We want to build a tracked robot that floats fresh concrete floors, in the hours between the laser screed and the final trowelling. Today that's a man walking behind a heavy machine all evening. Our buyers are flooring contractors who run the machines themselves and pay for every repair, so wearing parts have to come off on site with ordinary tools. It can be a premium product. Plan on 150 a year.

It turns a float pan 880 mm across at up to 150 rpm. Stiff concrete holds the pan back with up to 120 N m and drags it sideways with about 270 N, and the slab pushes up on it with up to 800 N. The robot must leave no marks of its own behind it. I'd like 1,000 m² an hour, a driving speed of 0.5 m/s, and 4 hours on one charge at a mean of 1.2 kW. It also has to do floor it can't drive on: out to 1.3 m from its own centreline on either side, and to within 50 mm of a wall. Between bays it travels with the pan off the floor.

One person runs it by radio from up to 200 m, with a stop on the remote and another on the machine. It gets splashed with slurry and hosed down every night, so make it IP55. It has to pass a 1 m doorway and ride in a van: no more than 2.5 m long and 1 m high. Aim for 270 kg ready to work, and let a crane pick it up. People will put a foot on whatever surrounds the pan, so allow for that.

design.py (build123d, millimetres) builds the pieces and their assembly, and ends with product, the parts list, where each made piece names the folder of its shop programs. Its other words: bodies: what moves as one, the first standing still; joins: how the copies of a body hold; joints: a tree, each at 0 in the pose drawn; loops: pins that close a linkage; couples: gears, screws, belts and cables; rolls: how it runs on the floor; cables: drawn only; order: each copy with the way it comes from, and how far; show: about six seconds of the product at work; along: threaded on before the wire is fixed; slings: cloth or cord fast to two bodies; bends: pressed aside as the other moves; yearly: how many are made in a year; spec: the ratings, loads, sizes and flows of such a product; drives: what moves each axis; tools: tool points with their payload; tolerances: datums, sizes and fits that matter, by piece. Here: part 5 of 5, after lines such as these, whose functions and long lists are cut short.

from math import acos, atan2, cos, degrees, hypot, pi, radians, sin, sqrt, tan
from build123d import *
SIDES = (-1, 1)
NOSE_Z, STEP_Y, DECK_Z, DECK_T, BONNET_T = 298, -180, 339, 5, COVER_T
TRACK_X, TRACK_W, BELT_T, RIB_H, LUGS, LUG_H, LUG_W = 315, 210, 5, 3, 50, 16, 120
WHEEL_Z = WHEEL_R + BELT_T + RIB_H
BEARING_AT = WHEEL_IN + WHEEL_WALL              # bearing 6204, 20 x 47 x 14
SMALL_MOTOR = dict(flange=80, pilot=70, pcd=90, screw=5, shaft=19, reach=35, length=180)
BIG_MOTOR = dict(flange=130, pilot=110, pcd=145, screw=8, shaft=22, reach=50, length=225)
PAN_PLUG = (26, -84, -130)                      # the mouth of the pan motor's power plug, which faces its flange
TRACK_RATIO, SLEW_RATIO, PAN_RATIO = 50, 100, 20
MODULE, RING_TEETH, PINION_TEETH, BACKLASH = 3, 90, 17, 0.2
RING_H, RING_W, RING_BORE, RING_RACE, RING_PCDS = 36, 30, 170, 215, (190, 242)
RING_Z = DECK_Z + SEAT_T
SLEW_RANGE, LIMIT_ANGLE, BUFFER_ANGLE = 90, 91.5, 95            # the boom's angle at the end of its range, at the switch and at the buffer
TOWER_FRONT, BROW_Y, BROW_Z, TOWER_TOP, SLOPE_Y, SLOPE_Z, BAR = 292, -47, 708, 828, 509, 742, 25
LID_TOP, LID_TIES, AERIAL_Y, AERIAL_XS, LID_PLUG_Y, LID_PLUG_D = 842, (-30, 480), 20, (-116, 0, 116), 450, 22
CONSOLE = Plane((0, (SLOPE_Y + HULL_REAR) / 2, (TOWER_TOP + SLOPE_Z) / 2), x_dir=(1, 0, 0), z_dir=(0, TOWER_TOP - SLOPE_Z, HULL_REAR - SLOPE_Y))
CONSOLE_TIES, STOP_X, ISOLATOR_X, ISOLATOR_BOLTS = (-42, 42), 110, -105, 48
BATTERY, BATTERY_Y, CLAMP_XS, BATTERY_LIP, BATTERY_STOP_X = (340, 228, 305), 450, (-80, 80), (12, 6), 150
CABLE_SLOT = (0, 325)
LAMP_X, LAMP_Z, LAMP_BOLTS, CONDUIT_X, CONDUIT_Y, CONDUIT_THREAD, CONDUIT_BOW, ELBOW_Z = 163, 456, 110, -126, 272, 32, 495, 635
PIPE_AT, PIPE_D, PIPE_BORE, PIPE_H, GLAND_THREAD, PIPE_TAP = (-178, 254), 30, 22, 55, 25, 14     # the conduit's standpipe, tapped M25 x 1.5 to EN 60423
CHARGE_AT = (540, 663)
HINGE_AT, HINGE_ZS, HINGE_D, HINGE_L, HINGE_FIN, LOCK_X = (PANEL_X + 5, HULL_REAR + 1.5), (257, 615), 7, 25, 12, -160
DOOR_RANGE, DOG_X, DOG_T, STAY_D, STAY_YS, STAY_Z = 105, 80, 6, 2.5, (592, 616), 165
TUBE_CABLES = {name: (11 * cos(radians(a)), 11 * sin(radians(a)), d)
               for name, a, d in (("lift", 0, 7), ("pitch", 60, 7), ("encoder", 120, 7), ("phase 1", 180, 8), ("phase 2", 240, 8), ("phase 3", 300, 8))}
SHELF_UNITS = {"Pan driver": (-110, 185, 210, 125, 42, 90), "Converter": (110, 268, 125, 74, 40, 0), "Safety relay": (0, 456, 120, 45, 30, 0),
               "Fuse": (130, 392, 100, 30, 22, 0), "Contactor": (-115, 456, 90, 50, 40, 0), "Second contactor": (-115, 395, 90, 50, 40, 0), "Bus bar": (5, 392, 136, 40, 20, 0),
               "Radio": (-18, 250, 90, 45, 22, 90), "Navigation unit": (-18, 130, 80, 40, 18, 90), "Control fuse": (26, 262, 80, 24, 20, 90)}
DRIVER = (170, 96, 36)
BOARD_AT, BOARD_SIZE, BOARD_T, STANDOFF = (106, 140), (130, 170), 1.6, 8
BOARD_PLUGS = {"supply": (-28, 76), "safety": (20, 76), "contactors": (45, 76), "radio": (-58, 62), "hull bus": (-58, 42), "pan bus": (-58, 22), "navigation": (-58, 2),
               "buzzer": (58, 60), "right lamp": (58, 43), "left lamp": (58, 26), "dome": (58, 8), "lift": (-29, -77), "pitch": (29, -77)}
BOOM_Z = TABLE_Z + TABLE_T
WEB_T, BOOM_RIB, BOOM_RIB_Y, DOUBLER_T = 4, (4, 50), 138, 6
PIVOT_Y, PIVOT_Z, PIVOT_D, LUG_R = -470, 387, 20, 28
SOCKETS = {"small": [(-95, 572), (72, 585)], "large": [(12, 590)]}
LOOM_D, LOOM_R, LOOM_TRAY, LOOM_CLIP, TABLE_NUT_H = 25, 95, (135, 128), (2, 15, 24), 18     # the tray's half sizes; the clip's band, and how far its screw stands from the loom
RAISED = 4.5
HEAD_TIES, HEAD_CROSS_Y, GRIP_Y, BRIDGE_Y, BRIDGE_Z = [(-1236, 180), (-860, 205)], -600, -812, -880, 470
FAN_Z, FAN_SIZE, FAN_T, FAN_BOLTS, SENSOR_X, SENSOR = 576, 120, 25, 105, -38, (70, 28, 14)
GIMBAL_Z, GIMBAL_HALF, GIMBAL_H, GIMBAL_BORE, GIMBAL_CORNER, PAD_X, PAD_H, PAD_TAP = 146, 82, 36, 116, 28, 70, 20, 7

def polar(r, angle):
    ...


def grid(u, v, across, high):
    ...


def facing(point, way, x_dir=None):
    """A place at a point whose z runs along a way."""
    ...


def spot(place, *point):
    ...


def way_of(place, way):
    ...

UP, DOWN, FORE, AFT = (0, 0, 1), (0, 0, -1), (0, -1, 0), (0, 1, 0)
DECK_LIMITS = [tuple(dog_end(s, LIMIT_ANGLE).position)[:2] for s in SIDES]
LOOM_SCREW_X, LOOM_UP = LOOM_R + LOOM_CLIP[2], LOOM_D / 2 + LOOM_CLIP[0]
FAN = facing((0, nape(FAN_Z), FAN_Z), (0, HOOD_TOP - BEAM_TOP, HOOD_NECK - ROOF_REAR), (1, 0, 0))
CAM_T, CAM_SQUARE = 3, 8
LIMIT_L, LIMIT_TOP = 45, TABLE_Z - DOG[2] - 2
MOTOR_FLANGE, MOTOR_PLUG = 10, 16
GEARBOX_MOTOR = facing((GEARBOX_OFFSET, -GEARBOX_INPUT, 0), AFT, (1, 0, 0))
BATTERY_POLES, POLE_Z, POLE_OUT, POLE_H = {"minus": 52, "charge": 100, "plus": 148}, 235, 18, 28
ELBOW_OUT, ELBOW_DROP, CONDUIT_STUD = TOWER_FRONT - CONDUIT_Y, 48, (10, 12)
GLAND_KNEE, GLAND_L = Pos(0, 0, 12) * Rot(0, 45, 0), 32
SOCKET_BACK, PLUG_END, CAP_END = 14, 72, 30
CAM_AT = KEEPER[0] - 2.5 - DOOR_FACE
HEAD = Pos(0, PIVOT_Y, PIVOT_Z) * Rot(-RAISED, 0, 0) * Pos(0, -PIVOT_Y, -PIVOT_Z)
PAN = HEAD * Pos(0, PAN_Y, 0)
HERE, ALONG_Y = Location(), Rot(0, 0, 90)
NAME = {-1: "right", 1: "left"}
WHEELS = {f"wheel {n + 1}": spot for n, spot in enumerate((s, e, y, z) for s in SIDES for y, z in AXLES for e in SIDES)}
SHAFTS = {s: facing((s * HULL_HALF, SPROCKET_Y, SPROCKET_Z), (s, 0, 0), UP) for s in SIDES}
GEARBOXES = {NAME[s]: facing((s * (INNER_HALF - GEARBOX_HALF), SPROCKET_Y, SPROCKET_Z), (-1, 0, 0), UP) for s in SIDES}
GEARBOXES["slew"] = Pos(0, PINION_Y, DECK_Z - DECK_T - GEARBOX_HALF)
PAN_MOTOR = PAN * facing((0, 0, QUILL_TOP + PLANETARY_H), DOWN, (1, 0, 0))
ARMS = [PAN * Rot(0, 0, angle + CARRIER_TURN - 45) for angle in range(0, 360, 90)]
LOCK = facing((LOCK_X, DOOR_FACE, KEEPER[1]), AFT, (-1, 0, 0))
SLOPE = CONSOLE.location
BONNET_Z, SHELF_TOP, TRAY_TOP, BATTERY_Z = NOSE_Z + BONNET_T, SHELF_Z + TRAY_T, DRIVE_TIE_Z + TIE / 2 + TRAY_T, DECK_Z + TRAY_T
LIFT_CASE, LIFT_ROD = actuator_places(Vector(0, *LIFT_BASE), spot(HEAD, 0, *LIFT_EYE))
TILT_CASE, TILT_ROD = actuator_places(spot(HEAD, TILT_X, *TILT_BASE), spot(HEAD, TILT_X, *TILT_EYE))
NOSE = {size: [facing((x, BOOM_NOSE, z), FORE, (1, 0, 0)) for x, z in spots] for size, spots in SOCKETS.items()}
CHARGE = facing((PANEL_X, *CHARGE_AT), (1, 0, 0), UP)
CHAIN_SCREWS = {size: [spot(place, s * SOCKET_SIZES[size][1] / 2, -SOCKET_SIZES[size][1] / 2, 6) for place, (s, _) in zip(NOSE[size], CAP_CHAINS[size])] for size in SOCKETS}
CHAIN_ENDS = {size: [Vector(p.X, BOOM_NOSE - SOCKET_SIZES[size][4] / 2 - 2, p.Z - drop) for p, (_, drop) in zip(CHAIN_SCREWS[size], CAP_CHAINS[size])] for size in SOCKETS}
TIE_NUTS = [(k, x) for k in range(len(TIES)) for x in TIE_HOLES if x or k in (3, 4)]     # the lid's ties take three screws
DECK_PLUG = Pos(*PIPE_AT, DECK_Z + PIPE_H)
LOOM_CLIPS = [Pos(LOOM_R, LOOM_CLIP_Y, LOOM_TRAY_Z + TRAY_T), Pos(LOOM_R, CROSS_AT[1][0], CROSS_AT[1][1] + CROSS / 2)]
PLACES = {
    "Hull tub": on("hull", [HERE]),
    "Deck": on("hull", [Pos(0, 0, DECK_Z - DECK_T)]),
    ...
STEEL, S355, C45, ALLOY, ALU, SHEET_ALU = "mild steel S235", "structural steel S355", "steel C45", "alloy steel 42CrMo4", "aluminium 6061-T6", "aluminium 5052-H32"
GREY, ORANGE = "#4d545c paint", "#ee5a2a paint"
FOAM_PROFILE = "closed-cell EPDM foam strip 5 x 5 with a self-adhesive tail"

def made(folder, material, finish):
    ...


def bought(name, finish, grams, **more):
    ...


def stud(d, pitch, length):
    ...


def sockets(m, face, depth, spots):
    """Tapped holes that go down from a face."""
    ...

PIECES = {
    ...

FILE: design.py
    "Console screw": {"bought": "ISO7380 M5x12"},
    "Stop button": bought("emergency stop button 22 mm, two NC contacts, 24 V", "#c8202a plastic", 60, threads=stud(22, 1.5, 40)),
    "Buzzer": bought("panel buzzer 24 V 0.5 W", "black plastic", 50, threads=stud(22, 1.5, 14)),
    "Isolator": bought("battery isolator switch 60 V 275 A", "#c8202a plastic", 220, threads=sockets(4, HERE, 10, grid(0, 0, ISOLATOR_BOLTS, ISOLATOR_BOLTS))),
    "Fitting screw": {"bought": "ISO7380 M4x10"},
    "Panel nut": bought("panel nut M22 x 1.5", "zinc steel", 8, threads=[{"male": False, "d": 22, "pitch": 1.5, "from": [0, 0, 0], "to": [0, 0, 5]}]),
    "Conduit nut": bought("panel nut M32 x 1.5", "zinc steel", 14, threads=[{"male": False, "d": CONDUIT_THREAD, "pitch": 1.5, "from": [0, 0, 0], "to": [0, 0, 5]}]),
    "Lamp": bought("amber LED warning lamp 24 V 2 W", "#b86a14 plastic", 70, threads=sockets(4, Rot(180, 0, 0), 10, [(0, s * LAMP_BOLTS / 2) for s in SIDES])),
    "Elbow connector": bought("right-angle power and bus connector M32, 60 V 120 A", "chrome", 200, threads=stud(CONDUIT_THREAD, 1.5, CONDUIT_STUD[0])),
    "Deck connector": bought("45 degree swivel conduit gland M25 x 1.5 for 25 conduit, IP67", "#8a8a84 steel", 120, threads=stud(GLAND_THREAD, 1.5, CONDUIT_STUD[1])),
    "Cable tube": made("cable_tube", "acetal (POM)", "black plastic"),
    "Tube bung": made("tube_bung", "rubber EPDM", "black rubber"),
    "Tube collar": made("tube_collar", "rubber EPDM", "black rubber"),
    "Shelf": made("shelf", SHEET_ALU, "aluminium"),
    "Pan driver": bought("servo driver 48 V 60 A, 120 A peak, CANopen, brake output, stop input and safe torque off", "black paint", 1000),
    "Converter": bought("DC-DC converter 48 V to 24 V 30 A, common minus", "aluminium", 620),
    "Safety relay": bought("two-channel safety relay 24 V, with instant contacts, contacts delayed 0.5 s and a feedback loop", "yellow plastic", 280),
    "Fuse": bought("fuse 80 V 125 A in its holder", "black plastic", 100),
    "Control fuse": bought("fuse 80 V 25 A in its holder", "black plastic", 40),
    "Contactor": bought("contactor 48 V 200 A with mirror contact, coil 24 V with diode", "black plastic", 400),
    "Second contactor": bought("contactor 48 V 200 A with mirror contact and precharge resistor 10 ohm 50 W, coil 24 V with diode", "black plastic", 430),
    "Bus bar": bought("two-pole bus bar 250 A with cover and branch fuses of 100 A, 80 A and 1 A", "red plastic", 330),
    "Radio": bought("remote-control radio receiver and modem 24 V, 200 m", "#30507a paint", 150),
    "Navigation unit": bought("satellite receiver with inertial sensor 24 V", "black paint", 90),
    "Standoff": {"bought": "STANDOFF M3x10"},
    "Controller board": made("controller_board", "FR4", "green"),
    "Board screw": {"bought": "ISO4762 M3x6"},
    "Lid": made("lid", STEEL, ORANGE),
    "Door": made("door", STEEL, ORANGE),
    "Lid seal": bought(FOAM_PROFILE, "black rubber", 10, material="foam"),
    "Lid plug": bought("blanking grommet 22, EPDM", "#b9bcbd rubber", 3, material="rubber EPDM"),
    "Door seal": bought(FOAM_PROFILE, "black rubber", 10, material="foam"),
    "Lid screw": {"bought": "ISO7380 M5x12"},
    "Satellite aerial": bought("satellite aerial, M16 stud", "black plastic", 60, threads=stud(16, 1.5, 14)),
    "Status dome": bought("LED status dome 24 V 1 W, M16 stud", "#dfe3cf plastic", 60, threads=stud(16, 1.5, 14)),
    "Radio aerial": bought("radio aerial, M16 stud", "black plastic", 70, threads=stud(16, 1.5, 14)),
    "Aerial nut": {"bought": "ISO4035 M16x1.5"},
    "Hinge leaf": bought("weld-on lift-off hinge 50 mm, half with the pin", GREY, 15, material=STEEL),
    "Hinge knuckle": bought("weld-on lift-off hinge 50 mm, half with the bore", ORANGE, 10, material=STEEL),
    "Door dog": made("door_dog", STEEL, GREY),
    "Door eye": made("door_eye", STEEL, ORANGE),
    "Door stay": bought("braided polyester cord 2.5, 1.5 kN, tied in a loop at each end", "black cord", 2, material="cord", flexible=True),
    "Lock body": bought("quarter-turn cam lock 22 mm with detent", "chrome", 60, threads=stud(22, 1.5, 14)),
    "Lock barrel": bought("quarter-turn cam lock 22 mm with detent", "chrome", 40, threads=sockets(5, facing((0, 0, CAM_AT - CAM_T), DOWN), 14, [(0, 0)])),
    "Lock cam": made("lock_cam", STEEL, "zinc steel"),
    "Cam screw": {"bought": "ISO7380 M5x10"},
}


def copies(name, start=0, stop=None, step=1):
    return [f"{name}-{n + 1}" for n in range(len(PLACES[name]))][start:stop:step]


def one(name, n=0):
    return copies(name)[n]


def half(name, s):
    """The copies on the right (-1) or the left (1)."""
    count = len(PLACES[name]) // 2
    return copies(name, 0, count) if s < 0 else copies(name, count)


def joined(kind, many, few):
    """Each of the first copies with its share of the second."""
    many, few = (copies(c) if isinstance(c, str) else c for c in (many, few))
    return [[a, few[k * len(few) // len(many)], kind] for k, a in enumerate(many)]


def between(many, sides):
    """Each of the first copies welded to both of the second."""
    return [[a, b, "weld"] for a in (copies(many) if isinstance(many, str) else many) for b in copies(sides)]


BODIES = {}
for piece, places in PLACES.items():
    for copy, (body, _) in zip(copies(piece), places):
        BODIES.setdefault(body, []).append(copy)

# All welds are MAG fillets and plugs; the seams of hood and covers are TIG welded and ground.
# The corner reliefs of lid and door are welded shut. Tray, skin, panels, console, handles, outrigger feet, fittings and every screw through
# hull, deck, bonnet or lid are bedded in sealant, which is not drawn
# Every screw in the running gear, slew, boom and head is set in medium threadlocker.
# Bushes, seals, bearing rings and self-clinching nuts are drawn at the size they have when pressed in
JOINS = [join for many, few in (
    ("Deck", "Hull tub"), ("Ring nut", "Deck"), ("Ring seat", "Deck"), ("Foot plate", "Hull tub"), ("Handle plate", "Hull tub"), ("Door dog", "Sill"), ("Door eye", "Door"),
    ("Boom seat", "Boom base"), (copies("Boom cross", 1), "Boom base"), ("Pivot doubler", "Boom web"), ("Pivot doubler", copies("Boom cross", 1)), ("Battery stop", "Battery tray"),
    ("Guard arm", "Guard"), ("Guard arm", "Guard rim"), ("Guard arm", "Guard spoke"), ("Guard arm", "Guard rib"),
    ("Sill", "Hull tub"), ("Ledge", "Hull tub"), (copies("Tie", 0, 3), "Hull tub"), ("Pinion guard", "Deck"), ("Stop lug", "Deck"),
    ("Bulkhead", "Hull tub"), ("Bulkhead", "Deck"), ("Floor rib", "Hull tub"), ("Sprocket stay", "Track channel"), ("Boom rib", "Boom base"),
    ("Wheel axle", "Track channel"), ("Outrigger", "Track channel"), ("Outrigger foot", "Outrigger"), ("Skid post", "Track channel"), ("Skid post", "Skid"), ("Idler fork", "Track channel"),
    ("Idler fork", "Tension block"), ("Tension block", "Track channel"), ("Idler fork", "Fork tie"), ("Standpipe", "Deck"), ("Drain nut", "Hull tub"),
    ("Turntable skirt", "Turntable"), ("Boom web", "Boom base"), ("Lift lug", copies("Boom cross", 0, 1)), ("Nose plate", "Boom cover"), ("Tail plate", "Tail cover"),
    ("Head beam", "Pivot sleeve"), ("Head beam", "Head cross"), ("Lift lever", "Pivot sleeve"), ("Pitch lug", "Head cross"), ("Head cheek", "Head beam"), ("Gimbal boss", "Head cheek"),
    ("Head grip", "Head beam"), ("Hood side", "Hood roof"), ("Hood side", "Hood front"), ("Hood side", "Hood back"), ("Guard rim", "Guard"), ("Guard rib", "Guard"), ("Guard spoke", "Guard"),
    ("Guard end", "Guard"), ("Blade bar", "Blade"), ("Pan clip", "Pan"), ("Tower frame", "Battery tray"), ("Battery rail", "Battery tray"), ("Hinge knuckle", "Door"),
    ("Hinge leaf", ["Hull tub-1", "Tower frame-2"]), ("Guard spoke", "Guard rim"), ("Guard end", "Guard rim"), ("Guard rib", "Guard spoke"), ("Guard rib", "Guard end"),
) for join in joined("weld", many, few)]
JOINS += between("Boom cross", "Boom web") + between("Boom rib", "Boom web") + between("Head tie", "Head cheek") + between(copies("Tie", 3), "Tower frame")
JOINS += [join for many, few in (
    ("Wheel bearing outer", "Wheel"), ("Shaft bearing inner", "Sprocket shaft"), ("Shaft seal", "Bearing housing"), ("Pivot bush", "Pivot sleeve"),
    (copies("Gimbal bush", 0, 2), "Gimbal boss"), (copies("Gimbal bush", 2), "Gimbal ring"), ("Taper cup", "Spindle housing"), (["Taper cone-1"], "Spindle"), ("Spindle seal", "Spindle housing"),
    ("Tube collar", "Cable tube"), (copies("Unit nut", 0, 6), "Driver tray"), (copies("Unit nut", 6, -2), "Shelf"), (copies("Unit nut", -2), "Cable bridge"), ("Standoff", "Shelf"),
    (copies("Panel clinch nut", 0, 4), "Hull tub"), (copies("Panel clinch nut", 4), "Tower frame"), (copies("Frame nut", 0, 6), "Deck"), (copies("Frame nut", 6), "Head cheek"),
    ("Pinion seal", "Pilot ring"), ("Tube bung", "Cable tube"), ("Table stud", "Table bracket"), ("Bracket nut", "Table bracket"), ("Access bung", "Turntable"), ("Pitch dowel", "Gimbal ring"),
    ("Loom nut", "Loom tray"), ("Plate rivet", "Boom cover"), ("Lid plug", "Lid"), ("Standpipe bush", "Standpipe"),
) for join in joined("press", many, few)]
JOINS += joined("crimp", "Rivet nut", [one("Tie", k) for k, x in TIE_NUTS] + ["Boom cross-2"] + copies("Head beam"))
JOINS += joined("clamp", "Servo rotor", copies("Track reducer input") + copies("Slew reducer input")) + joined("clamp", "Pan rotor", "Pan reducer input")
JOINS += joined("clamp", "Spindle", "Pan reducer output") + joined("glue", "Rating plate", "Boom cover")
JOINS += joined("glue", copies("Cover shim", 0, 10), "Boom web") + joined("glue", copies("Cover shim", 10), "Head cheek")
JOINS += [["Door stay-1", end, "tie"] for end in ("Door dog-1", "Door eye-1")]
JOINS += [[f"{cover} seal-1", f"{cover}-1", "glue"] for cover in ("Bonnet", "Lid", "Door")]

ACROSS = (1, 0, 0)
HEAD_UP, HEAD_AFT, GIMBAL_CENTRE = way_of(HEAD, UP), way_of(HEAD, AFT), spot(PAN, 0, 0, GIMBAL_Z)
LIFT_RANGE, PITCH_RANGE, ROLL_RANGE = [RAISED - 12.5, RAISED + 2], [-4, 4], [-3, 3]


def hinge(name, on, moves, at, axis, **more):
    return {"name": name, "type": "hinge", "on": on, "moves": moves, "at": at, "axis": axis, **more}


JOINTS = [
    *[hinge(f"{NAME[s]} track", "hull", f"{NAME[s]} sprocket", spot(SHAFTS[s], 0, 0, 20), ACROSS) for s in SIDES],
    *[hinge(f"{name} motor", "hull", f"{name} rotor", spot(place * GEARBOX_MOTOR, 0, 0, -60), AFT) for name, place in GEARBOXES.items()],
    *[hinge(name, "hull", name, (s * TRACK_X + e * (BEARING_AT + 7), y, z), ACROSS) for name, (s, e, y, z) in WHEELS.items()],
    hinge("slew", "hull", "boom", (0, 0, RING_Z + RING_H / 2), UP, range=[-SLEW_RANGE, SLEW_RANGE]),
    hinge("slew pinion", "hull", "slew pinion", GEARBOXES["slew"].position, UP),
    hinge("lift", "boom", "head", (0, PIVOT_Y, PIVOT_Z), ACROSS, range=LIFT_RANGE),
    hinge("lift actuator", "boom", "lift actuator", LIFT_CASE.position, ACROSS, range=[-3, 3]),
    {"name": "lift stroke", "type": "slide", "on": "lift actuator", "moves": "lift rod", "at": spot(LIFT_CASE, 220, 0, 0), "axis": way_of(LIFT_CASE, ACROSS), "range": [-25, 20]},
    hinge("pitch", "head", "gimbal", GIMBAL_CENTRE, ACROSS, range=PITCH_RANGE),
    hinge("pitch actuator", "head", "pitch actuator", TILT_CASE.position, ACROSS, range=[-3, 3]),
    {"name": "pitch stroke", "type": "slide", "on": "pitch actuator", "moves": "pitch rod", "at": spot(TILT_CASE, 220, 0, 0), "axis": way_of(TILT_CASE, ACROSS), "range": [-22, 22]},
    hinge("lean", "gimbal", "quill", GIMBAL_CENTRE, HEAD_AFT, range=ROLL_RANGE, holds_by=["Roll buffer-1", "Spindle housing-1"]),
    hinge("pan", "quill", "rotor", GIMBAL_CENTRE, HEAD_UP),
    hinge("pan motor", "quill", "pan rotor", spot(PAN_MOTOR, 0, 0, -60), HEAD_UP),
    hinge("door", "hull", "door", (*HINGE_AT, HINGE_ZS[0]), DOWN, range=[0, DOOR_RANGE], after={"lock": 90}, holds_by="hand"),
    hinge("lock", "door", "lock", LOCK.position, AFT, range=[0, 90], holds_by=["Lock body-1", "Lock barrel-1"]),
]

COUPLES = [
    *[{"follows": f"{NAME[s]} motor", "drive": f"{NAME[s]} track", "ratio": TRACK_RATIO, "between": half("Track reducer input", s) + half("Track reducer output", s), "unit": True} for s in SIDES],
    *[{"follows": name, "drive": f"{NAME[s]} track", "between": [wheel, half("Sprocket", s)[s == e]], "belt": half("Track", s)[0]}
      for wheel, (name, (s, e, *_)) in zip(copies("Wheel"), WHEELS.items())],
    {"follows": "slew pinion", "drive": "slew", "ratio": -RING_TEETH / PINION_TEETH, "between": ["Pinion-1", "Slewing ring gear-1"]},
    {"follows": "slew motor", "drive": "slew pinion", "ratio": SLEW_RATIO, "between": ["Slew reducer input-1", "Slew reducer output-1"], "unit": True},
    {"follows": "pan motor", "drive": "pan", "ratio": PAN_RATIO, "between": ["Pan reducer input-1", "Pan reducer output-1"], "unit": True},
]

# Tracks: 2.39 N m through 50:1; 60 rpm on a pitch circle of 160 is 0.5 m/s. Slew: the driver limits the pinion to 110 N m, 150 peak, through 90:17.
# Lift: 4000 N on a 155 lever, 20 mm/s at the pan. Pitch: 4000 N on a 282 lever. The pan lies flat on a slab up to 45 above the tracks; only beyond that, at the end of the pitch slot,
# can the whole head stand on its rear edge, with 830 N m, which spindle, arms and trunnions are sized for.
# Each pin bears on one end of its slot, so torque and brake act one way; the other way the head, or the gimbal's tail, follows by its own weight.
# Pan: 6.37 N m through 20:1, 150 rpm, clockwise from above. Floating asks 50 N m on the mean and 120 on stiff concrete; the driver lowers the speed as the torque rises.
# The driver stops it in 0.3 s; without power its spring brake does, with 160 N m.
DRIVES = [
    *[{"joint": f"{NAME[s]} track", "by": [one("Servo stator", k), one("Servo rotor", k)], "rated": 107, "peak": 200, "speed": 360, "brake": True} for k, s in enumerate(SIDES)],
    {"joint": "slew", "by": ["Servo stator-3", "Servo rotor-3"], "rated": 520, "peak": 700, "speed": 30, "brake": True},
    {"joint": "lift", "by": ["Lift actuator-1", "Lift rod-1"], "rated": 610, "peak": 610, "speed": 1.8, "brake": True},
    {"joint": "pitch", "by": ["Pitch actuator-1", "Pitch rod-1"], "rated": 1100, "peak": 1100, "speed": 1, "brake": True},
    {"joint": "pan", "by": ["Pan stator-1", "Pan rotor-1"], "rated": 120, "peak": 240, "speed": 900, "brake": True},
]


def put(names, way=UP, travel=60, **more):
    return {"put": [names] if isinstance(names, str) else list(names), "from": way, "travel": travel, **more}


def fit(names, travel=40, way=UP):
    """Steps that put each copy in along a way of its own piece."""
    steps = {}
    for copy in copies(names) if isinstance(names, str) else names:
        piece, n = copy.rsplit("-", 1)
        steps.setdefault(tuple(round(v, 6) for v in way_of(PLACES[piece][int(n) - 1][1], way)), []).append(copy)
    return [put(alike, direction, travel) for direction, alike in steps.items()]


def group(name, steps, way=UP, travel=60, **how):
    """What is built aside, and the step that brings it."""
    return [{"group": name, "steps": steps}, {"put": [f"@{name}"], **how} if "path" in how else put(f"@{name}", way, travel, **how)]


def start(*names):
    return {"put": list(names)}


def gearmotor(k, reducer, n):
    return [start(*[one(reducer + part, n) for part in ("", " input", " output")]), put([one("Servo stator", k), one("Servo rotor", k)], FORE),
            *fit(copies("Servo screw", 4 * k, 4 * k + 4), 25), *fit([one("Servo hub screw", k)], 70)]


def wheel_row(s, e):
    """The wheels on one face of a track frame. The track slides on and off while the outer row is off."""
    row, way, steps = [(n, name) for n, (name, spot) in enumerate(WHEELS.items()) if spot[:2] == (s, e)], (e, 0, 0), []
    for n, name in row:
        steps += group(name, [start(one("Wheel", n)), put([one("Wheel bearing outer", n), one("Wheel bearing inner", n)], way, 50), *fit([one("Circlip", n)])], way, 100)
    return [*steps, *fit([one("Wheel washer", n) for n, _ in row]), *fit([one("Wheel bolt", n) for n, _ in row], 50)]


def track_side(s):
    out, inward, k, side = (s, 0, 0), (-s, 0, 0), (s + 1) // 2, NAME[s]
    bearings = list(zip(half("Shaft bearing outer", s), half("Shaft bearing inner", s)))
    idler = [start(*half("Idler axle", s)), put(half("Tension screw", s) + half("Inner tension screw", s), AFT, 40), put(half("Tension nut", s)[::2], AFT, 70)]
    frame = [start(*half("Track channel", s)), put(half("Wheel axle", s), out, 180), put(half("Outrigger", s)), put(half("Outrigger foot", s), inward), put(half("Skid post", s)),
             put(half("Skid", s)), put(half("Idler fork", s), UP, 140), put(half("Sprocket stay", s), AFT, 120),
             put(half("Tension block", s) + half("Fork tie", s)), *group(f"{side} idler", idler, FORE, 280), put(half("Tension nut", s)[1::2], AFT, 40), *wheel_row(s, -s)]
    shaft = [start(*half("Sprocket shaft", s)), put(bearings[0], inward, 100), put(half("Bearing spacer", s), out, 160), put(bearings[1], out, 130)]
    cartridge = [start(*half("Bearing housing", s)), *group(f"{side} shaft", shaft, inward, 170), put(half("Shaft seal", s), out, 110), put([one("Key", k), one("Hub key", k)], UP, 20)]
    discs = [[put(disc, way), *fit(half("Sprocket washer", s)[n:n + 4]), *fit(half("Sprocket screw", s)[n:n + 4])] for disc, way, n in zip(half("Sprocket", s), (inward, out), (0, 4))]
    return [*group(f"{side} gearmotor", gearmotor(k, "Track reducer", k), path=[(0, 0, 15), (0, 400, 0)]), *group(f"{side} cartridge", cartridge, out, 300), *fit(half("Housing screw", s)),
            *group(f"{side} track frame", frame, out, 180), *fit(half("Foot screw", s), 190), *group(f"{side} sprocket", [start(*half("Sprocket hub", s)), *discs[0]], out, 160),
            *fit([one("End cap", k)]), *fit([one("End screw", k)], 30), put(half("Track", s), out, 220), *discs[1], *wheel_row(s, s)]


def rotor_arm(k):
    blade = [start(one("Blade", k)), put(one("Blade bar", k), HEAD_UP)]
    return [*fit([one("Rotor arm", k)]), *fit([one("Arm lock screw", k)]), *group(f"blade {k + 1}", blade, -HEAD_UP), *fit(copies("Blade screw", 2 * k, 2 * k + 2))]


def tower_frame(s):
    nuts = copies("Panel clinch nut", 4, 13) if s < 0 else copies("Panel clinch nut", 13)
    return group(f"{NAME[s]} tower frame", [start(*half("Tower frame", s)), *fit(nuts)], (s, 0, 0))


def pins(*which):
    return [*fit([one("Clevis pin", k) for k in which], 45, DOWN), *fit([one("E-clip", k) for k in which], 25, (-1, 0, 0))]


LEFT, RIGHT, SLOPE_OUT = (1, 0, 0), (-1, 0, 0), CONSOLE.z_dir
HULL_STEPS = [
    start("Hull tub-1"), put(copies("Foot plate") + copies("Handle plate") + copies("Drain nut"), UP, 250), put(copies("Tie", 0, 3) + copies("Bulkhead") + copies("Floor rib"), UP, 250), put(copies("Ledge")),
    put("Sill-1", AFT), put("Door dog-1"), put("Hinge leaf-1", LEFT),
    *group("deck", [start("Deck-1"), *fit("Ring nut"), put(copies("Ring seat") + copies("Stop lug") + copies("Pinion guard") + copies("Standpipe"))]), *fit(copies("Frame nut", 0, 6), 10),
    *fit(copies("Rivet nut", 0, 6)), *fit(copies("Panel clinch nut", 0, 4)), *fit("Drain plug"), {"put": ["Standpipe bush-1"], "path": [(0, 0, -45), (60, 0, 0), (0, 450, 0)]},
    *fit("Slew buffer"), *fit("Limit switch", 60), {"put": copies("Limit switch nut"), "path": [(0, 0, -55), (0, -600, 0)]},
    *group("slew drive", [*gearmotor(2, "Slew reducer", 0), *group("pilot", [start("Pilot ring-1"), put("Pinion seal-1")]),
                          *group("pinion", [start("Pinion-1"), *fit(["Key-3"], 20, LEFT)], UP, 120), *fit(["End cap-3"]), *fit(["End screw-3"])], path=[(0, 0, -50), (0, 760, 0)]),
    *fit("Slew reducer screw"), put(["Slewing ring inner-1", "Slewing ring gear-1"]), *fit("Ring bolt", 60), *track_side(-1), *track_side(1),
    *group("drivers", [start("Driver tray-1"), *fit(copies("Unit nut", 0, 6)), put(copies("Servo driver")), *fit(copies("Unit screw", 0, 6))],
           path=[(0, 0, 5), (0, -320, 0)]), *fit(copies("Tray screw", 0, 4)),
]
BOOM_FRAME = [start("Boom base-1"), put("Boom seat-1"), put(copies("Boom cross", 1) + copies("Boom rib")), put("Boom web-1", RIGHT), put("Boom cross-1", LEFT, 320), put("Boom web-2", LEFT),
              put(copies("Pivot doubler"), FORE, 130), put("Lift lug-1"), *fit([one("Rivet nut", -3)])]
BRACKET_STEPS = [step for k, bracket in enumerate(copies("Table bracket"))
                 for step in group(f"table bracket {k + 1}", [start(bracket), put([one("Table stud", k), one("Bracket nut", k)], DOWN)], DOWN)]
BOOM_ROOT = [start("Turntable-1"), put("Turntable skirt-1", DOWN), *BRACKET_STEPS, *fit("Table screw"), put("Access bung-1"), *group("boom frame", BOOM_FRAME), *fit("Table nut"),
             put("Stop dog-1", DOWN), *fit("Dog screw")]
SPINDLE_STEPS = [start("Spindle-1"), put(["Taper cup-1", "Taper cone-1"], HEAD_UP, 170)]
GIMBAL_STEPS = [start("Gimbal ring-1"), *fit(copies("Gimbal bush", 2)), *fit("Roll buffer")]
QUILL_STEPS = [
    start("Spindle housing-1"), *group("spindle", SPINDLE_STEPS, -HEAD_UP, 200), put(["Taper cup-2", "Taper cone-2"], HEAD_UP, 100), *fit("Spindle nut", 80), put("Spindle seal-1", -HEAD_UP, 80),
    *fit(["Rotor key-1", "Key-4"], 20, LEFT),
    put(["Pan reducer-1", "Pan reducer input-1", "Pan reducer output-1"], HEAD_UP, 80), put(["Pan stator-1", "Pan rotor-1"], HEAD_UP, 80), *fit("Pan drive screw", 30), *fit("Pan hub screw", 90),
    *group("gimbal", GIMBAL_STEPS, -HEAD_UP, 460), *fit("Roll trunnion", 70), put("Pitch lever-1", HEAD_AFT, 120), *fit("Pitch lever screw"), *fit("Pitch dowel", 50),
]
BRIDGE_STEPS = [start("Cable bridge-1"), *fit(copies("Unit nut", -2)), *fit("Tilt sensor"), *fit(copies("Unit screw", -2))]
GUARD_STEPS = [start("Guard-1"), *[put(copies(f"Guard {piece}"), -HEAD_UP) for piece in ("rim", "spoke", "end", "rib", "arm")]]
HOOD_STEPS = [start("Hood front-1"), put("Hood side-1", RIGHT), put("Hood side-2", LEFT), put("Hood back-1", HEAD_AFT), put("Hood roof-1", HEAD_UP),
              *fit("Fan", 60, DOWN), *fit("Fan screw"), *fit("Fan nut", 15)]
HEAD_STEPS = [
    start("Pivot sleeve-1"), put("Lift lever-1", LEFT, 170), put("Head beam-1", RIGHT, 80), put("Head beam-2", LEFT, 80), put("Head cross-1", HEAD_UP), put("Pitch lug-1", HEAD_UP),
    put("Head cheek-1", RIGHT), put(copies("Head tie"), LEFT, 260), put("Head cheek-2", LEFT), *fit("Gimbal boss"), put(copies("Head grip"), HEAD_UP), *fit(copies("Rivet nut", -2)), *fit("Pivot bush"),
    *fit(copies("Frame nut", 6), 10),
    *fit(copies("Gimbal bush", 0, 2)), *group("pan drive", QUILL_STEPS, path=[HEAD_AFT * -13, HEAD_UP * 450]), *fit("Trunnion", 60),
    put(["Pitch actuator-1", "Pitch rod-1"], HEAD_UP, 100), *pins(2, 3), *group("bridge", BRIDGE_STEPS, HEAD_UP), *fit("Bridge screw"),
    *group("guard", GUARD_STEPS, -HEAD_UP, 150), put(copies("Guard shim"), -HEAD_UP, 40), *fit("Guard bolt", 20),
    *group("rotor", [start("Rotor hub-1"), *[step for k in range(4) for step in rotor_arm(k)]], -HEAD_UP, 80), *fit("Rotor cap"), *fit(["End screw-6"]),
    *group("pan", [start("Pan-1"), put(copies("Pan clip"), HEAD_UP)], -HEAD_UP, turn={"at": PAN.position, "axis": HEAD_UP, "angle": -12}),
    *[{"put": [copy], "path": [HEAD_UP * 27, way_of(arm, (150, 0, 0))]} for name in ("Clip screw", "Clip nut") for copy, arm in zip(copies(name), ARMS)],
    *fit(copies("Cover shim", 10), 15), *group("hood", HOOD_STEPS, HEAD_UP, 480), *fit("Hood screw"),
]
COVER_STEPS = [start("Boom cover-1"), put("Nose plate-1", FORE), *fit(copies("Small socket", 0, 2) + copies("Large socket")), *fit(copies("Socket screw", 0, 12)),
               *fit(copies("Socket nut", 0, 12)), *fit("Rating plate"), *fit("Plate rivet")]
SHELF_STEPS = [start("Shelf-1"), *fit(copies("Unit nut", 6, -2)), put(copies("Standoff"), DOWN), put([one(name) for name in SHELF_UNITS]), *fit(copies("Unit screw", 6, -2)),
               put("Controller board-1"), *fit("Board screw")]
CONSOLE_STEPS = [start("Console-1"), put(["Stop button-1", "Buzzer-1"], SLOPE_OUT), *fit(copies("Panel nut", 0, 2), 50), put("Isolator-1", -SLOPE_OUT), *fit(copies("Fitting screw", 0, 4))]
SKIN_STEPS = [start("Tower skin-1"), *fit("Lamp"), put("Elbow connector-1", FORE), *fit(["Conduit nut-1"]), put("Cable tube-1", UP, 130), *fit(copies("Fitting screw", 4), 15), put("Tube collar-1", DOWN),
              put("Tube bung-1", UP, 20)]
TOWER_STEPS = [
    start("Battery tray-1"), put(copies("Battery rail") + copies("Battery stop")), *tower_frame(-1), put(copies("Tie", 3), LEFT, 400), *tower_frame(1), put("Hinge leaf-2", LEFT),
    *fit(copies("Rivet nut", 6, -3), 15), *group("skin", SKIN_STEPS, FORE, 400), *fit("Skin screw"), *group("shelf", SHELF_STEPS, path=[(0, 0, 5), (0, -25, 0), (0, 0, 130)]), *fit(copies("Tray screw", 4)), *group("console", CONSOLE_STEPS, SLOPE_OUT, 80), *fit("Console screw"),
]
DOOR_STEPS = [start("Door-1"), put(copies("Hinge knuckle"), LEFT), put("Door eye-1", FORE), put("Door seal-1", FORE), put(["Lock body-1", "Lock barrel-1"], AFT, 70), *fit(["Panel nut-3"], 70), put("Lock cam-1", FORE), *fit("Cam screw")]
ORDER = [
    *HULL_STEPS, *group("bonnet", [start("Bonnet-1"), put("Bonnet seal-1", AFT, 400)], FORE, 400), *fit("Front screw"), *fit("Bonnet screw"),
    put(copies("Handle", 0, 2)), *fit(copies("Handle screw", 0, 4)),
    *group("boom", BOOM_ROOT), *fit(copies("Turntable screw", 0, 8)), put("Deck connector-1"),
    *group("loom tray", [start("Loom tray-1"), *fit("Loom nut")], UP, 80), *fit("Loom tray screw"), *fit("Loom clip"), *fit("Loom clip screw"),
    *group("head", HEAD_STEPS, FORE, 400), put("Pivot shaft-1", LEFT, 320), *fit(copies("End cap", 3, 5)), *fit(copies("End screw", 3, 5)),
    put(["Lift actuator-1", "Lift rod-1"], UP, 180), *pins(0, 1), *fit(copies("Cover shim", 0, 10), 15),
    *group("boom cover", COVER_STEPS, UP, 260), *group("tail cover", [start("Tail cover-1"), put("Tail plate-1", AFT)], UP, 260),
    *fit("Boom screw"), *fit("Small plug"), *fit("Large plug"), put(copies("Small dust cap") + copies("Large dust cap"), FORE, 30), *group("tower", TOWER_STEPS, UP, 330), *fit("Tower bolt"),
    put("Battery-1", AFT, 280), put("Battery clamp-1", AFT), *fit("Clamp screw", 20),
    *group("socket panel", [start("Socket panel-1"), *fit(["Small socket-3"]), *fit(copies("Socket screw", 12)), *fit(copies("Socket nut", 12)), *fit("Socket cap")], LEFT),
    put("Plain panel-1", RIGHT), *fit("Panel screw"), *fit(copies("Handle", 2)), *fit(copies("Handle screw", 4)),
    *group("door", DOOR_STEPS, path=[(0, 0, HINGE_L - 3), (0, 80, 0)], turn={"at": (*HINGE_AT, 0), "axis": DOWN, "angle": 60}), *fit("Keeper screw"), {"put": ["Door stay-1"], "in_place": "tied"},
    *group("lid", [start("Lid-1"), put("Lid seal-1", DOWN), put(["Satellite aerial-1", "Status dome-1", "Radio aerial-1", "Lid plug-1"]), *fit("Aerial nut")]), *fit("Lid screw"),
]


def cable(d, finish, *corners):
    """A cable along straight runs between corners of (body, point), bent at four diameters."""
    points = [Vector(p) for _, p in corners]
    runs = [b - a for a, b in zip(points, points[1:])]
    through = [[corners[0][0], points[0], runs[0].normalized()]]
    for k in range(1, len(runs)):
        room = min(run.length * (0.95 if end else 0.48) for run, end in ((runs[k - 1], k == 1), (runs[k], k == len(runs) - 1)))
        reach = min(max(4 * d * tan(radians(runs[k - 1].get_angle(runs[k]) / 2)), 12), room)
        through += [[corners[k][0], points[k] + runs[n].normalized() * reach * way, runs[n].normalized()] for n, way in ((k - 1, -1), (k, 1))]
    return {"d": d, "finish": finish, "through": through + [[corners[-1][0], points[-1], runs[-1].normalized()]]}


def via(body, *points, frame=HERE):
    return [(body, spot(frame, *p)) for p in points]


def port(unit, along, up):
    """From a unit's row of plugs straight up to that height."""
    name, n = (unit, 0) if isinstance(unit, str) else ("Servo driver", unit)
    plug = spot(PLACES[name][n][1], along, 0, (SHELF_UNITS[name][4] if name in SHELF_UNITS else DRIVER[2]) + 10)
    return via("hull", tuple(plug), (plug.X, plug.Y, up))


def terminal(name, up, along=0):
    """From a plug of the controller board straight up to that height."""
    x, y = BOARD_AT[0] + BOARD_PLUGS[name][0] + along, BOARD_AT[1] + BOARD_PLUGS[name][1]
    return via("hull", (x, y, SHELF_TOP + STANDOFF + BOARD_T + 9), (x, y, up))


def link(d, finish, a, b, *between_them):
    return cable(d, finish, *a, *[p if isinstance(p[0], str) else ("hull", p) for p in between_them], *b[::-1])


def motor_plug(place, motor, s, out, body="hull"):
    return via(body, *[(s * motor["flange"] / 4, 0, -motor["length"] - MOTOR_PLUG - k) for k in (0, out)], frame=place)


def pole(name, up):
    x, y = BATTERY_POLES[name], BATTERY_Y + BATTERY[1] / 2 + POLE_OUT
    return via("hull", (x, y, BATTERY_Z + POLE_Z + POLE_H), (x, y, up))


def stub(place, start_z, end_z, body="hull"):
    return via(body, (0, 0, start_z), (0, 0, end_z), frame=place)


def loom_line():
    """The loom's middle: down the slew axis, out in a spiral to the tray, round to the first clip, over the front rib and through the second clip."""
    first, second = (spot(clip, 0, 0, LOOM_UP) for clip in LOOM_CLIPS)
    spiral = [(24, 360, 88), (56, 315, 46), (80, 270, 16), (92, 225, 0)] + [(LOOM_R, angle, 0) for angle in range(195, 15, -30)]      # radius, angle, height
    over = BOOM_Z + WEB_T + BOOM_RIB[1] + LOOM_D
    return [Vector(0, 0, 570), *[Vector(*polar(r, angle), first.Z + up) for r, angle, up in spiral], first + (0, 35, 0), first + (0, -35, 0), Vector(LOOM_R, 10 - BOOM_RIB_Y, over),
            Vector(LOOM_R, -200, over), second + (0, 50, 0), second + (0, -45, 0)]


def into_boom(name, up, corners=None):
    """Down the tube on the slew axis, and beside its fellows along so many corners of the loom."""
    x, y, _ = TUBE_CABLES[name]
    line, way, offset, points = loom_line(), Vector(DOWN), Vector(x, y).normalized() * (LOOM_D / 2 - 4), []
    for here, there in zip(line, line[1:] + [line[-1] + FORE]):
        onward = (there - here).normalized()
        offset -= way * offset.dot(way + onward) / way.dot(way + onward)
        points.append(here + offset)
        way = onward
    return [*via("hull", (x, y, up), (x, y, 680)), *via("boom", *points[:corners])]


def to_elbow(x, up):
    """Down through the shelf, between the front wall and the battery, into the elbow connector."""
    return via("hull", (CONDUIT_X + x, TOWER_FRONT + CONDUIT_STUD[0], ELBOW_Z), (CONDUIT_X + x, CABLE_SLOT[1] + 3, ELBOW_Z), (CONDUIT_X + x, CABLE_SLOT[1] + 3, up))


def head(*points):
    return via("head", *points, frame=HEAD)


RED, BLACK, SIGNAL = "red rubber", "black rubber", "grey rubber"
MOTORS = {name: place * GEARBOX_MOTOR for name, place in GEARBOXES.items()}
PITCH_SOCKET, ENCODER_SOCKET, PHASE_SOCKET = *NOSE["small"], *NOSE["large"]

ISOLATOR = [via("hull", (ISOLATOR_X + s * 30, 0, -30), (ISOLATOR_X + s * 62, 0, -30), frame=SLOPE) for s in SIDES]
PLUG_X, PLUG_Y, PLUG_Z = PAN_PLUG

# 51.2 V rail, 100 A continuous and 180 A with all drives at their peak: battery, 125 A fuse, isolator, two contactors in series, bus bar. All power cores are single, finely
#   stranded and rated 125 C: 35 mm2 (170 A) from the battery, and insulated copper strip of 160 A between fuse and bus bar. From the bus bar's branch fuses: the pan driver
#   (100 A, 25 mm2), and through the conduit the three drivers in the hull (80 A, 16 mm2), looped on in the same size. The converter is fed ahead of the contactors, through
#   the 25 A control fuse (2.5 mm2). The charge socket goes to the battery's charge plug (20 A, 2 x 4 mm2), which its management board switches. No lead touches the frame.
# Precharge: both coils take their plus from the safety relay, and the board switches each one's minus. At every start and reset it closes the first contactor alone, so that
#   the drivers' capacitors fill with 5 A at most through the 10 ohm resistor across the second. It reads the bus bar by a lead with a 1 A fuse, and closes the second once
#   that is over 42 V and has stopped rising, after about 0.5 s; if it is not by 2 s, it opens the first again. The drivers are enabled last.
# 24 V rail, 30 A, of which 22 A with both actuators starting or stalled: converter to controller board (4 mm2, 60 A plug). There a 5 A fuse feeds processor, safety relay, contactor
#   coils, radio, navigation unit, fan, tilt sensor, lamps, dome and buzzer; beside it a 30 A relay feeds the two bridges, each through a 10 A fuse. 5 V and 3.3 V rails, 1 A: on the board.
# Right, slew and left motors (18 A, 34 A peak): servo drivers 1 to 3, each by a power and brake cable (4 mm2) and an encoder cable. The limit switches go to the slew driver.
# Pan motor (48 A, 96 A peak): pan driver, by the large plug (phases, 16 mm2) and a small plug (brake, Hall sensors, encoder, winding thermistor).
# Lift and pitch actuators (3.4 A, 10 A starting): bridges on the board, which ramps them up in 0.2 s, cuts one off after 0.1 s over 7 A (shunt and amplifier, 0.2 V an ampere), and reads their position sensors.
#   Fan and tilt sensor branch off the pitch cable.
#   The board raises the head only while the slew driver reports the boom in line, and holds the slew until the head is down.
# Stop button and radio stop: two channels of the safety relay. At once it drops the board's actuator relay and opens every driver's stop input, so that the drivers brake
#   into the battery; 0.5 s later it takes their torque off and opens both contactors, and all four spring brakes close. The mirror contacts must close before it resets.
# All drivers, the radio and the navigation unit are on the board's CAN bus, which runs from the hull's drivers to the pan driver and has its terminators there.
# The six cables through the slew axis are robot cables, rated for 180 degrees of twist a metre. From the tube's bung to the first clip they are free for 780:
#   115 degrees a metre at the end of the slew, 58 in the working sweep. They run in a braided sleeve, which is not drawn
# The conduit's leads run unbroken from the hull's drivers to the elbow connector, where they are unplugged to take the tower off.
# Cables are tied to the ties and the shelf, and the boom's front rib and the windows of shelf, deck and bulkheads have edge trim
CABLES = [
    link(11, RED, pole("plus", 670), port("Fuse", 18, 803), (148, 515, 725), (148, 470, 803)),
    link(11, BLACK, pole("minus", 670), port("Bus bar", 47, 803), (52, 515, 725), (52, 470, 803)),
    link(6, RED, port("Fuse", -18, 794), ISOLATOR[1], (85, 490, 750), (20, 490, 750)),
    link(6, RED, ISOLATOR[0], port("Contactor", -22, 806), (-182, 456, 806)),
    link(6, RED, port("Contactor", 22, 806), port("Second contactor", -22, 806)),
    link(6, RED, port("Second contactor", 22, 806), port("Bus bar", -22, 806), (-55, 412, 806)),
    *[link(10, lead, port("Bus bar", bar, up), port("Pan driver", driver, up)) for lead, bar, driver, up in ((RED, -50, 84, 817), (BLACK, 34, 70, 817))],
    *[link(8, lead, port("Bus bar", bar, up), to_elbow(x, up)) for lead, bar, up, x in ((RED, -37, 798, -10), (BLACK, 20, 789, -1.5))],
    {"d": 25, "finish": BLACK, "through": [["hull", (CONDUIT_X, CONDUIT_Y, ELBOW_Z - ELBOW_DROP), DOWN], ["hull", (CONDUIT_X, PIPE_AT[1], CONDUIT_BOW), DOWN],
                                           ["hull", spot(DECK_PLUG * GLAND_KNEE, 0, 0, GLAND_L), way_of(GLAND_KNEE, DOWN)]]},
    *[link(d, lead, stub(DECK_PLUG * Pos(x, y, 0), -CONDUIT_STUD[1], low - DECK_Z - PIPE_H), port(0, along, up), (lane, turn, low), (lane, 20, up), (lane, -150, up))
      for d, lead, x, y, low, turn, along, lane, up in ((8, RED, -6, 0, 302, 165, 64, -90, 240), (8, BLACK, 0, 6, 302, 170, 54, -80, 250), (6, SIGNAL, 3, -3, 310, 160, 45, -72, 260))],
    *[link(d, lead, port(k, along - 32 * k, 212), port(k + 1, along - 32 * k, 212)) for k in (0, 1) for d, lead, along in ((8, RED, -14), (8, BLACK, -23), (6, SIGNAL, -31))],
    *[link(d, BLACK, port(k, along, 235 + 12 * plug), motor_plug(MOTORS[NAME[s]], SMALL_MOTOR, plug, 60), (s * 145, -240, 235 + 20 * plug), (s * 145, 0, 255 + 20 * plug))
      for k, s in ((0, -1), (2, 1)) for d, along, plug in ((11, 32, -1), (6, 10, 1))],
    *[link(d, BLACK, port(1, along, 262 + 8 * plug), motor_plug(MOTORS["slew"], SMALL_MOTOR, plug, 45), (25 + 20 * plug, -250, 262 + 8 * plug)) for d, along, plug in ((11, 55, -1), (6, 25, 1))],
    *[link(4, SIGNAL, stub(Pos(x, y, LIMIT_TOP), -LIMIT_L, -125), port(1, 5 * k, 222), (x * 0.8, -110, 216), (x * 0.4, -250, 222)) for k, (x, y) in enumerate(DECK_LIMITS)],
    link(9, BLACK, stub(CHARGE, -SOCKET_BACK, -50), pole("charge", CHARGE_AT[1])),
    link(4, RED, port("Contactor", -12, 828), port("Control fuse", 15, 828)),
    link(4, RED, port("Control fuse", -15, 800), port("Converter", -38, 800)),
    link(4, BLACK, port("Bus bar", 8, 800), port("Converter", -26, 800)),
    link(9, BLACK, port("Converter", 30, 814), terminal("supply", 814)),
    *[link(3, SIGNAL, terminal("contactors", up, pin), port(name, along, up), (151 + pin, lane, up), (-30, lane, up))
      for name, along, pin, lane, up in (("Contactor", 13, -4, 368, 834), ("Second contactor", -8, 0, 364, 829))],
    link(3, RED, terminal("contactors", 824, 4), port("Bus bar", -8, 824), (155, 372, 824)),
    link(5, SIGNAL, via("hull", (STOP_X - 11, 0, -32), (STOP_X - 35, 0, -32), frame=SLOPE), port("Safety relay", 40, 814), (75, 478, 814)),
    *[link(5, SIGNAL, port("Safety relay", along, up), port(name, 5, up)) for name, along, up in (("Contactor", -40, 816), ("Second contactor", -30, 822))],
    link(5, SIGNAL, port("Safety relay", -18, 834), port("Pan driver", 35, 834)),
    link(5, SIGNAL, port("Safety relay", -8, 834), to_elbow(12, 834), (-30, 350, 834)),
    link(4, SIGNAL, port("Safety relay", 10, 828), port("Radio", 22, 828)),
    link(6, SIGNAL, port("Safety relay", 24, 826), terminal("safety", 826)),
    link(5, SIGNAL, port("Radio", 0, 790), terminal("radio", 790)),
    link(5, SIGNAL, terminal("hull bus", 808), to_elbow(6, 808), (-60, 240, 808)),
    link(5, SIGNAL, port("Pan driver", 10, 802), terminal("pan bus", 802)),
    link(5, SIGNAL, port("Navigation unit", 15, 785), terminal("navigation", 785)),
    link(3, BLACK, port("Radio", -22, 815), stub(Pos(AERIAL_XS[2], AERIAL_Y, LID_TOP), -14, -27)),
    link(3, BLACK, port("Navigation unit", -15, 780), stub(Pos(AERIAL_XS[0], AERIAL_Y, LID_TOP), -14, -62)),
    link(5, SIGNAL, terminal("dome", 808), stub(Pos(AERIAL_XS[1], AERIAL_Y, LID_TOP), -14, -34)),
    link(5, SIGNAL, terminal("buzzer", 816), stub(SLOPE, -14, -32), (120, 400, 816), (100, 450, 816), (60, 500, 775)),
    *[link(5, SIGNAL, terminal(f"{NAME[s]} lamp", up), via("hull", (s * LAMP_X, TOWER_FRONT, LAMP_Z), (s * LAMP_X, 322, LAMP_Z)), (s * 145, 322, up), (s * 145, 322, LAMP_Z + 60))
      for s, up in ((-1, 834), (1, 800))],
    *[link(8, BLACK, port("Pan driver", -30 - 12 * k, 832 - 8 * k), stub(PHASE_SOCKET * Pos(*polar(10, 120 * k), 0), -SOCKET_BACK, -70, "boom"), *into_boom(f"phase {k + 1}", 832 - 8 * k))
      for k in range(3)],
    link(7, BLACK, port("Pan driver", -75, 808), stub(ENCODER_SOCKET, -SOCKET_BACK, -70, "boom"), *into_boom("encoder", 808)),
    link(7, BLACK, terminal("pitch", 790), stub(PITCH_SOCKET, -SOCKET_BACK, -70, "boom"), *into_boom("pitch", 790), *via("boom", (85, -560, 595), (-95, -560, 595))),
    link(7, BLACK, terminal("lift", 780), via("lift actuator", (62, 36, -70), (62, LOOM_R, -70), frame=LIFT_CASE), *into_boom("lift", 780, -3)),
    # The head's three cables are held only at their plugs. Each hangs in a loop under the hood, which gives the 45 that the lowered head asks, and takes it back.
    link(17, BLACK, stub(PHASE_SOCKET, PLUG_END, PLUG_END + 40, "boom"), via("quill", PAN_PLUG, (PLUG_X, PLUG_Y, PLUG_Z + 105), frame=PAN_MOTOR), *head((50, -920, 505), (50, -920, 361))),
    link(7, BLACK, stub(ENCODER_SOCKET, PLUG_END, PLUG_END + 30, "boom"), motor_plug(PAN_MOTOR, BIG_MOTOR, 1, 35, "quill"), *head((76, -912, 505), (76, -912, 400), (72, -1025, 400), (72, -1025, 612))),
    link(7, BLACK, stub(PITCH_SOCKET, PLUG_END, PLUG_END + 30, "boom"), via("pitch actuator", (70, 0, -30), (70, 0, -98), frame=TILT_CASE), *head((-68, -835, 480), (-68, -835, 330))),
    link(4, BLACK, via("pitch actuator", (105, -18, 26), (150, -18, 26), frame=TILT_CASE), head((SENSOR_X, BRIDGE_Y, BRIDGE_Z + SENSOR[2] + 12), (SENSOR_X, BRIDGE_Y, 525)), *head((-43, -825, 525))),
    link(4, BLACK, via("pitch actuator", (105, 22, 26), (280, 22, 26), frame=TILT_CASE), via("head", (0, FAN_SIZE / 2, -14), (0, FAN_SIZE / 2 + 25, -14), frame=HEAD * FAN)),
    # The dust caps' chains
    *[cable(2, "blackened steel", *via("boom", screw, screw + (0, -6, -4), end + (0, 0, 8), end)) for size in SOCKETS for screw, end in zip(CHAIN_SCREWS[size], CHAIN_ENDS[size])],
    cable(2, "blackened steel", *via("hull", (0, 0, CAP_END), (0, 0, 38), (-52, 0, 38), (-52, 13.5, 16), (-13.5, 13.5, 16), (-13.5, 13.5, 6), frame=CHARGE)),
]

product = {
    "name": "Tracked concrete floor troweling robot",
    "yearly": 150,
    "pieces": PIECES,
    "bodies": BODIES,
    "joins": JOINS,
    "joints": JOINTS,
    "slings": [["Door stay-1", "hull", "door"]],
    "couples": COUPLES,
    "rolls": {"along": AFT, "wheels": [[name, wheel] for wheel, (name, (*_, z)) in zip(copies("Wheel"), WHEELS.items()) if z == WHEEL_Z], "driven_by": "wheel 1"},
    # The head's weight holds the lift rod's pin against the end of its slot, where it works as a plain pin. The rod runs on into the slot only once the slab carries the head.
    # Likewise the weight of the gimbal's tail and lever holds the front end of the pitch slot against its pin, and the actuator levels the raised pan by the head's tilt sensor.
    # Once the lift's current shows that the slab carries the head, the pitch rod draws back 20, to the middle of the slot, and the pan lies flat by itself.
    "loops": [{"between": ["head", "lift rod"], "at": LIFT_ROD.position, "axis": ACROSS},
              {"between": ["pitch rod", "gimbal"], "at": TILT_ROD.position, "axis": ACROSS}],
    "bends": [[buffer, "Spindle housing-1"] for buffer in copies("Roll buffer")],
    "drives": DRIVES,
    # It carries no load but its own head.
    "tools": [{"on": "Pan-1", "at": PAN.position, "payload_kg": 0}],
    "tolerances": {"together": [["Gimbal ring", "Pitch lever"]]},
    "order": ORDER,
    "cables": CABLES,
    "show": [
        {"move": {"lift": RAISED, "pan": -360}, "seconds": 1},
        {"move": {"slew": 45, "pan": -1260, "left track": -180, "right track": -180}, "seconds": 1.5, "steady": True},
        {"move": {"slew": -45, "pan": -3060, "left track": -540, "right track": -540}, "seconds": 3, "steady": True},
        {"move": {"slew": 0, "pan": -3600}, "seconds": 1.5},
        {"move": {"lift": LIFT_RANGE[0], "pitch": -3}, "seconds": 1.5},
    ],
    # The watts are the mean of a shift; the loads are the most that the work asks.
    "spec": {"size": [2130, 880, 850], "grams": 270000, "volts": 51.2, "watts": 1200, "run_hours": 4, "ip": 55,
             "loads": [{"on": "Pan-1", "newtons": 800, "way": UP}, {"joint": "pan", "newton_metres": 120}, {"joint": "slew", "newton_metres": 300}]},
}
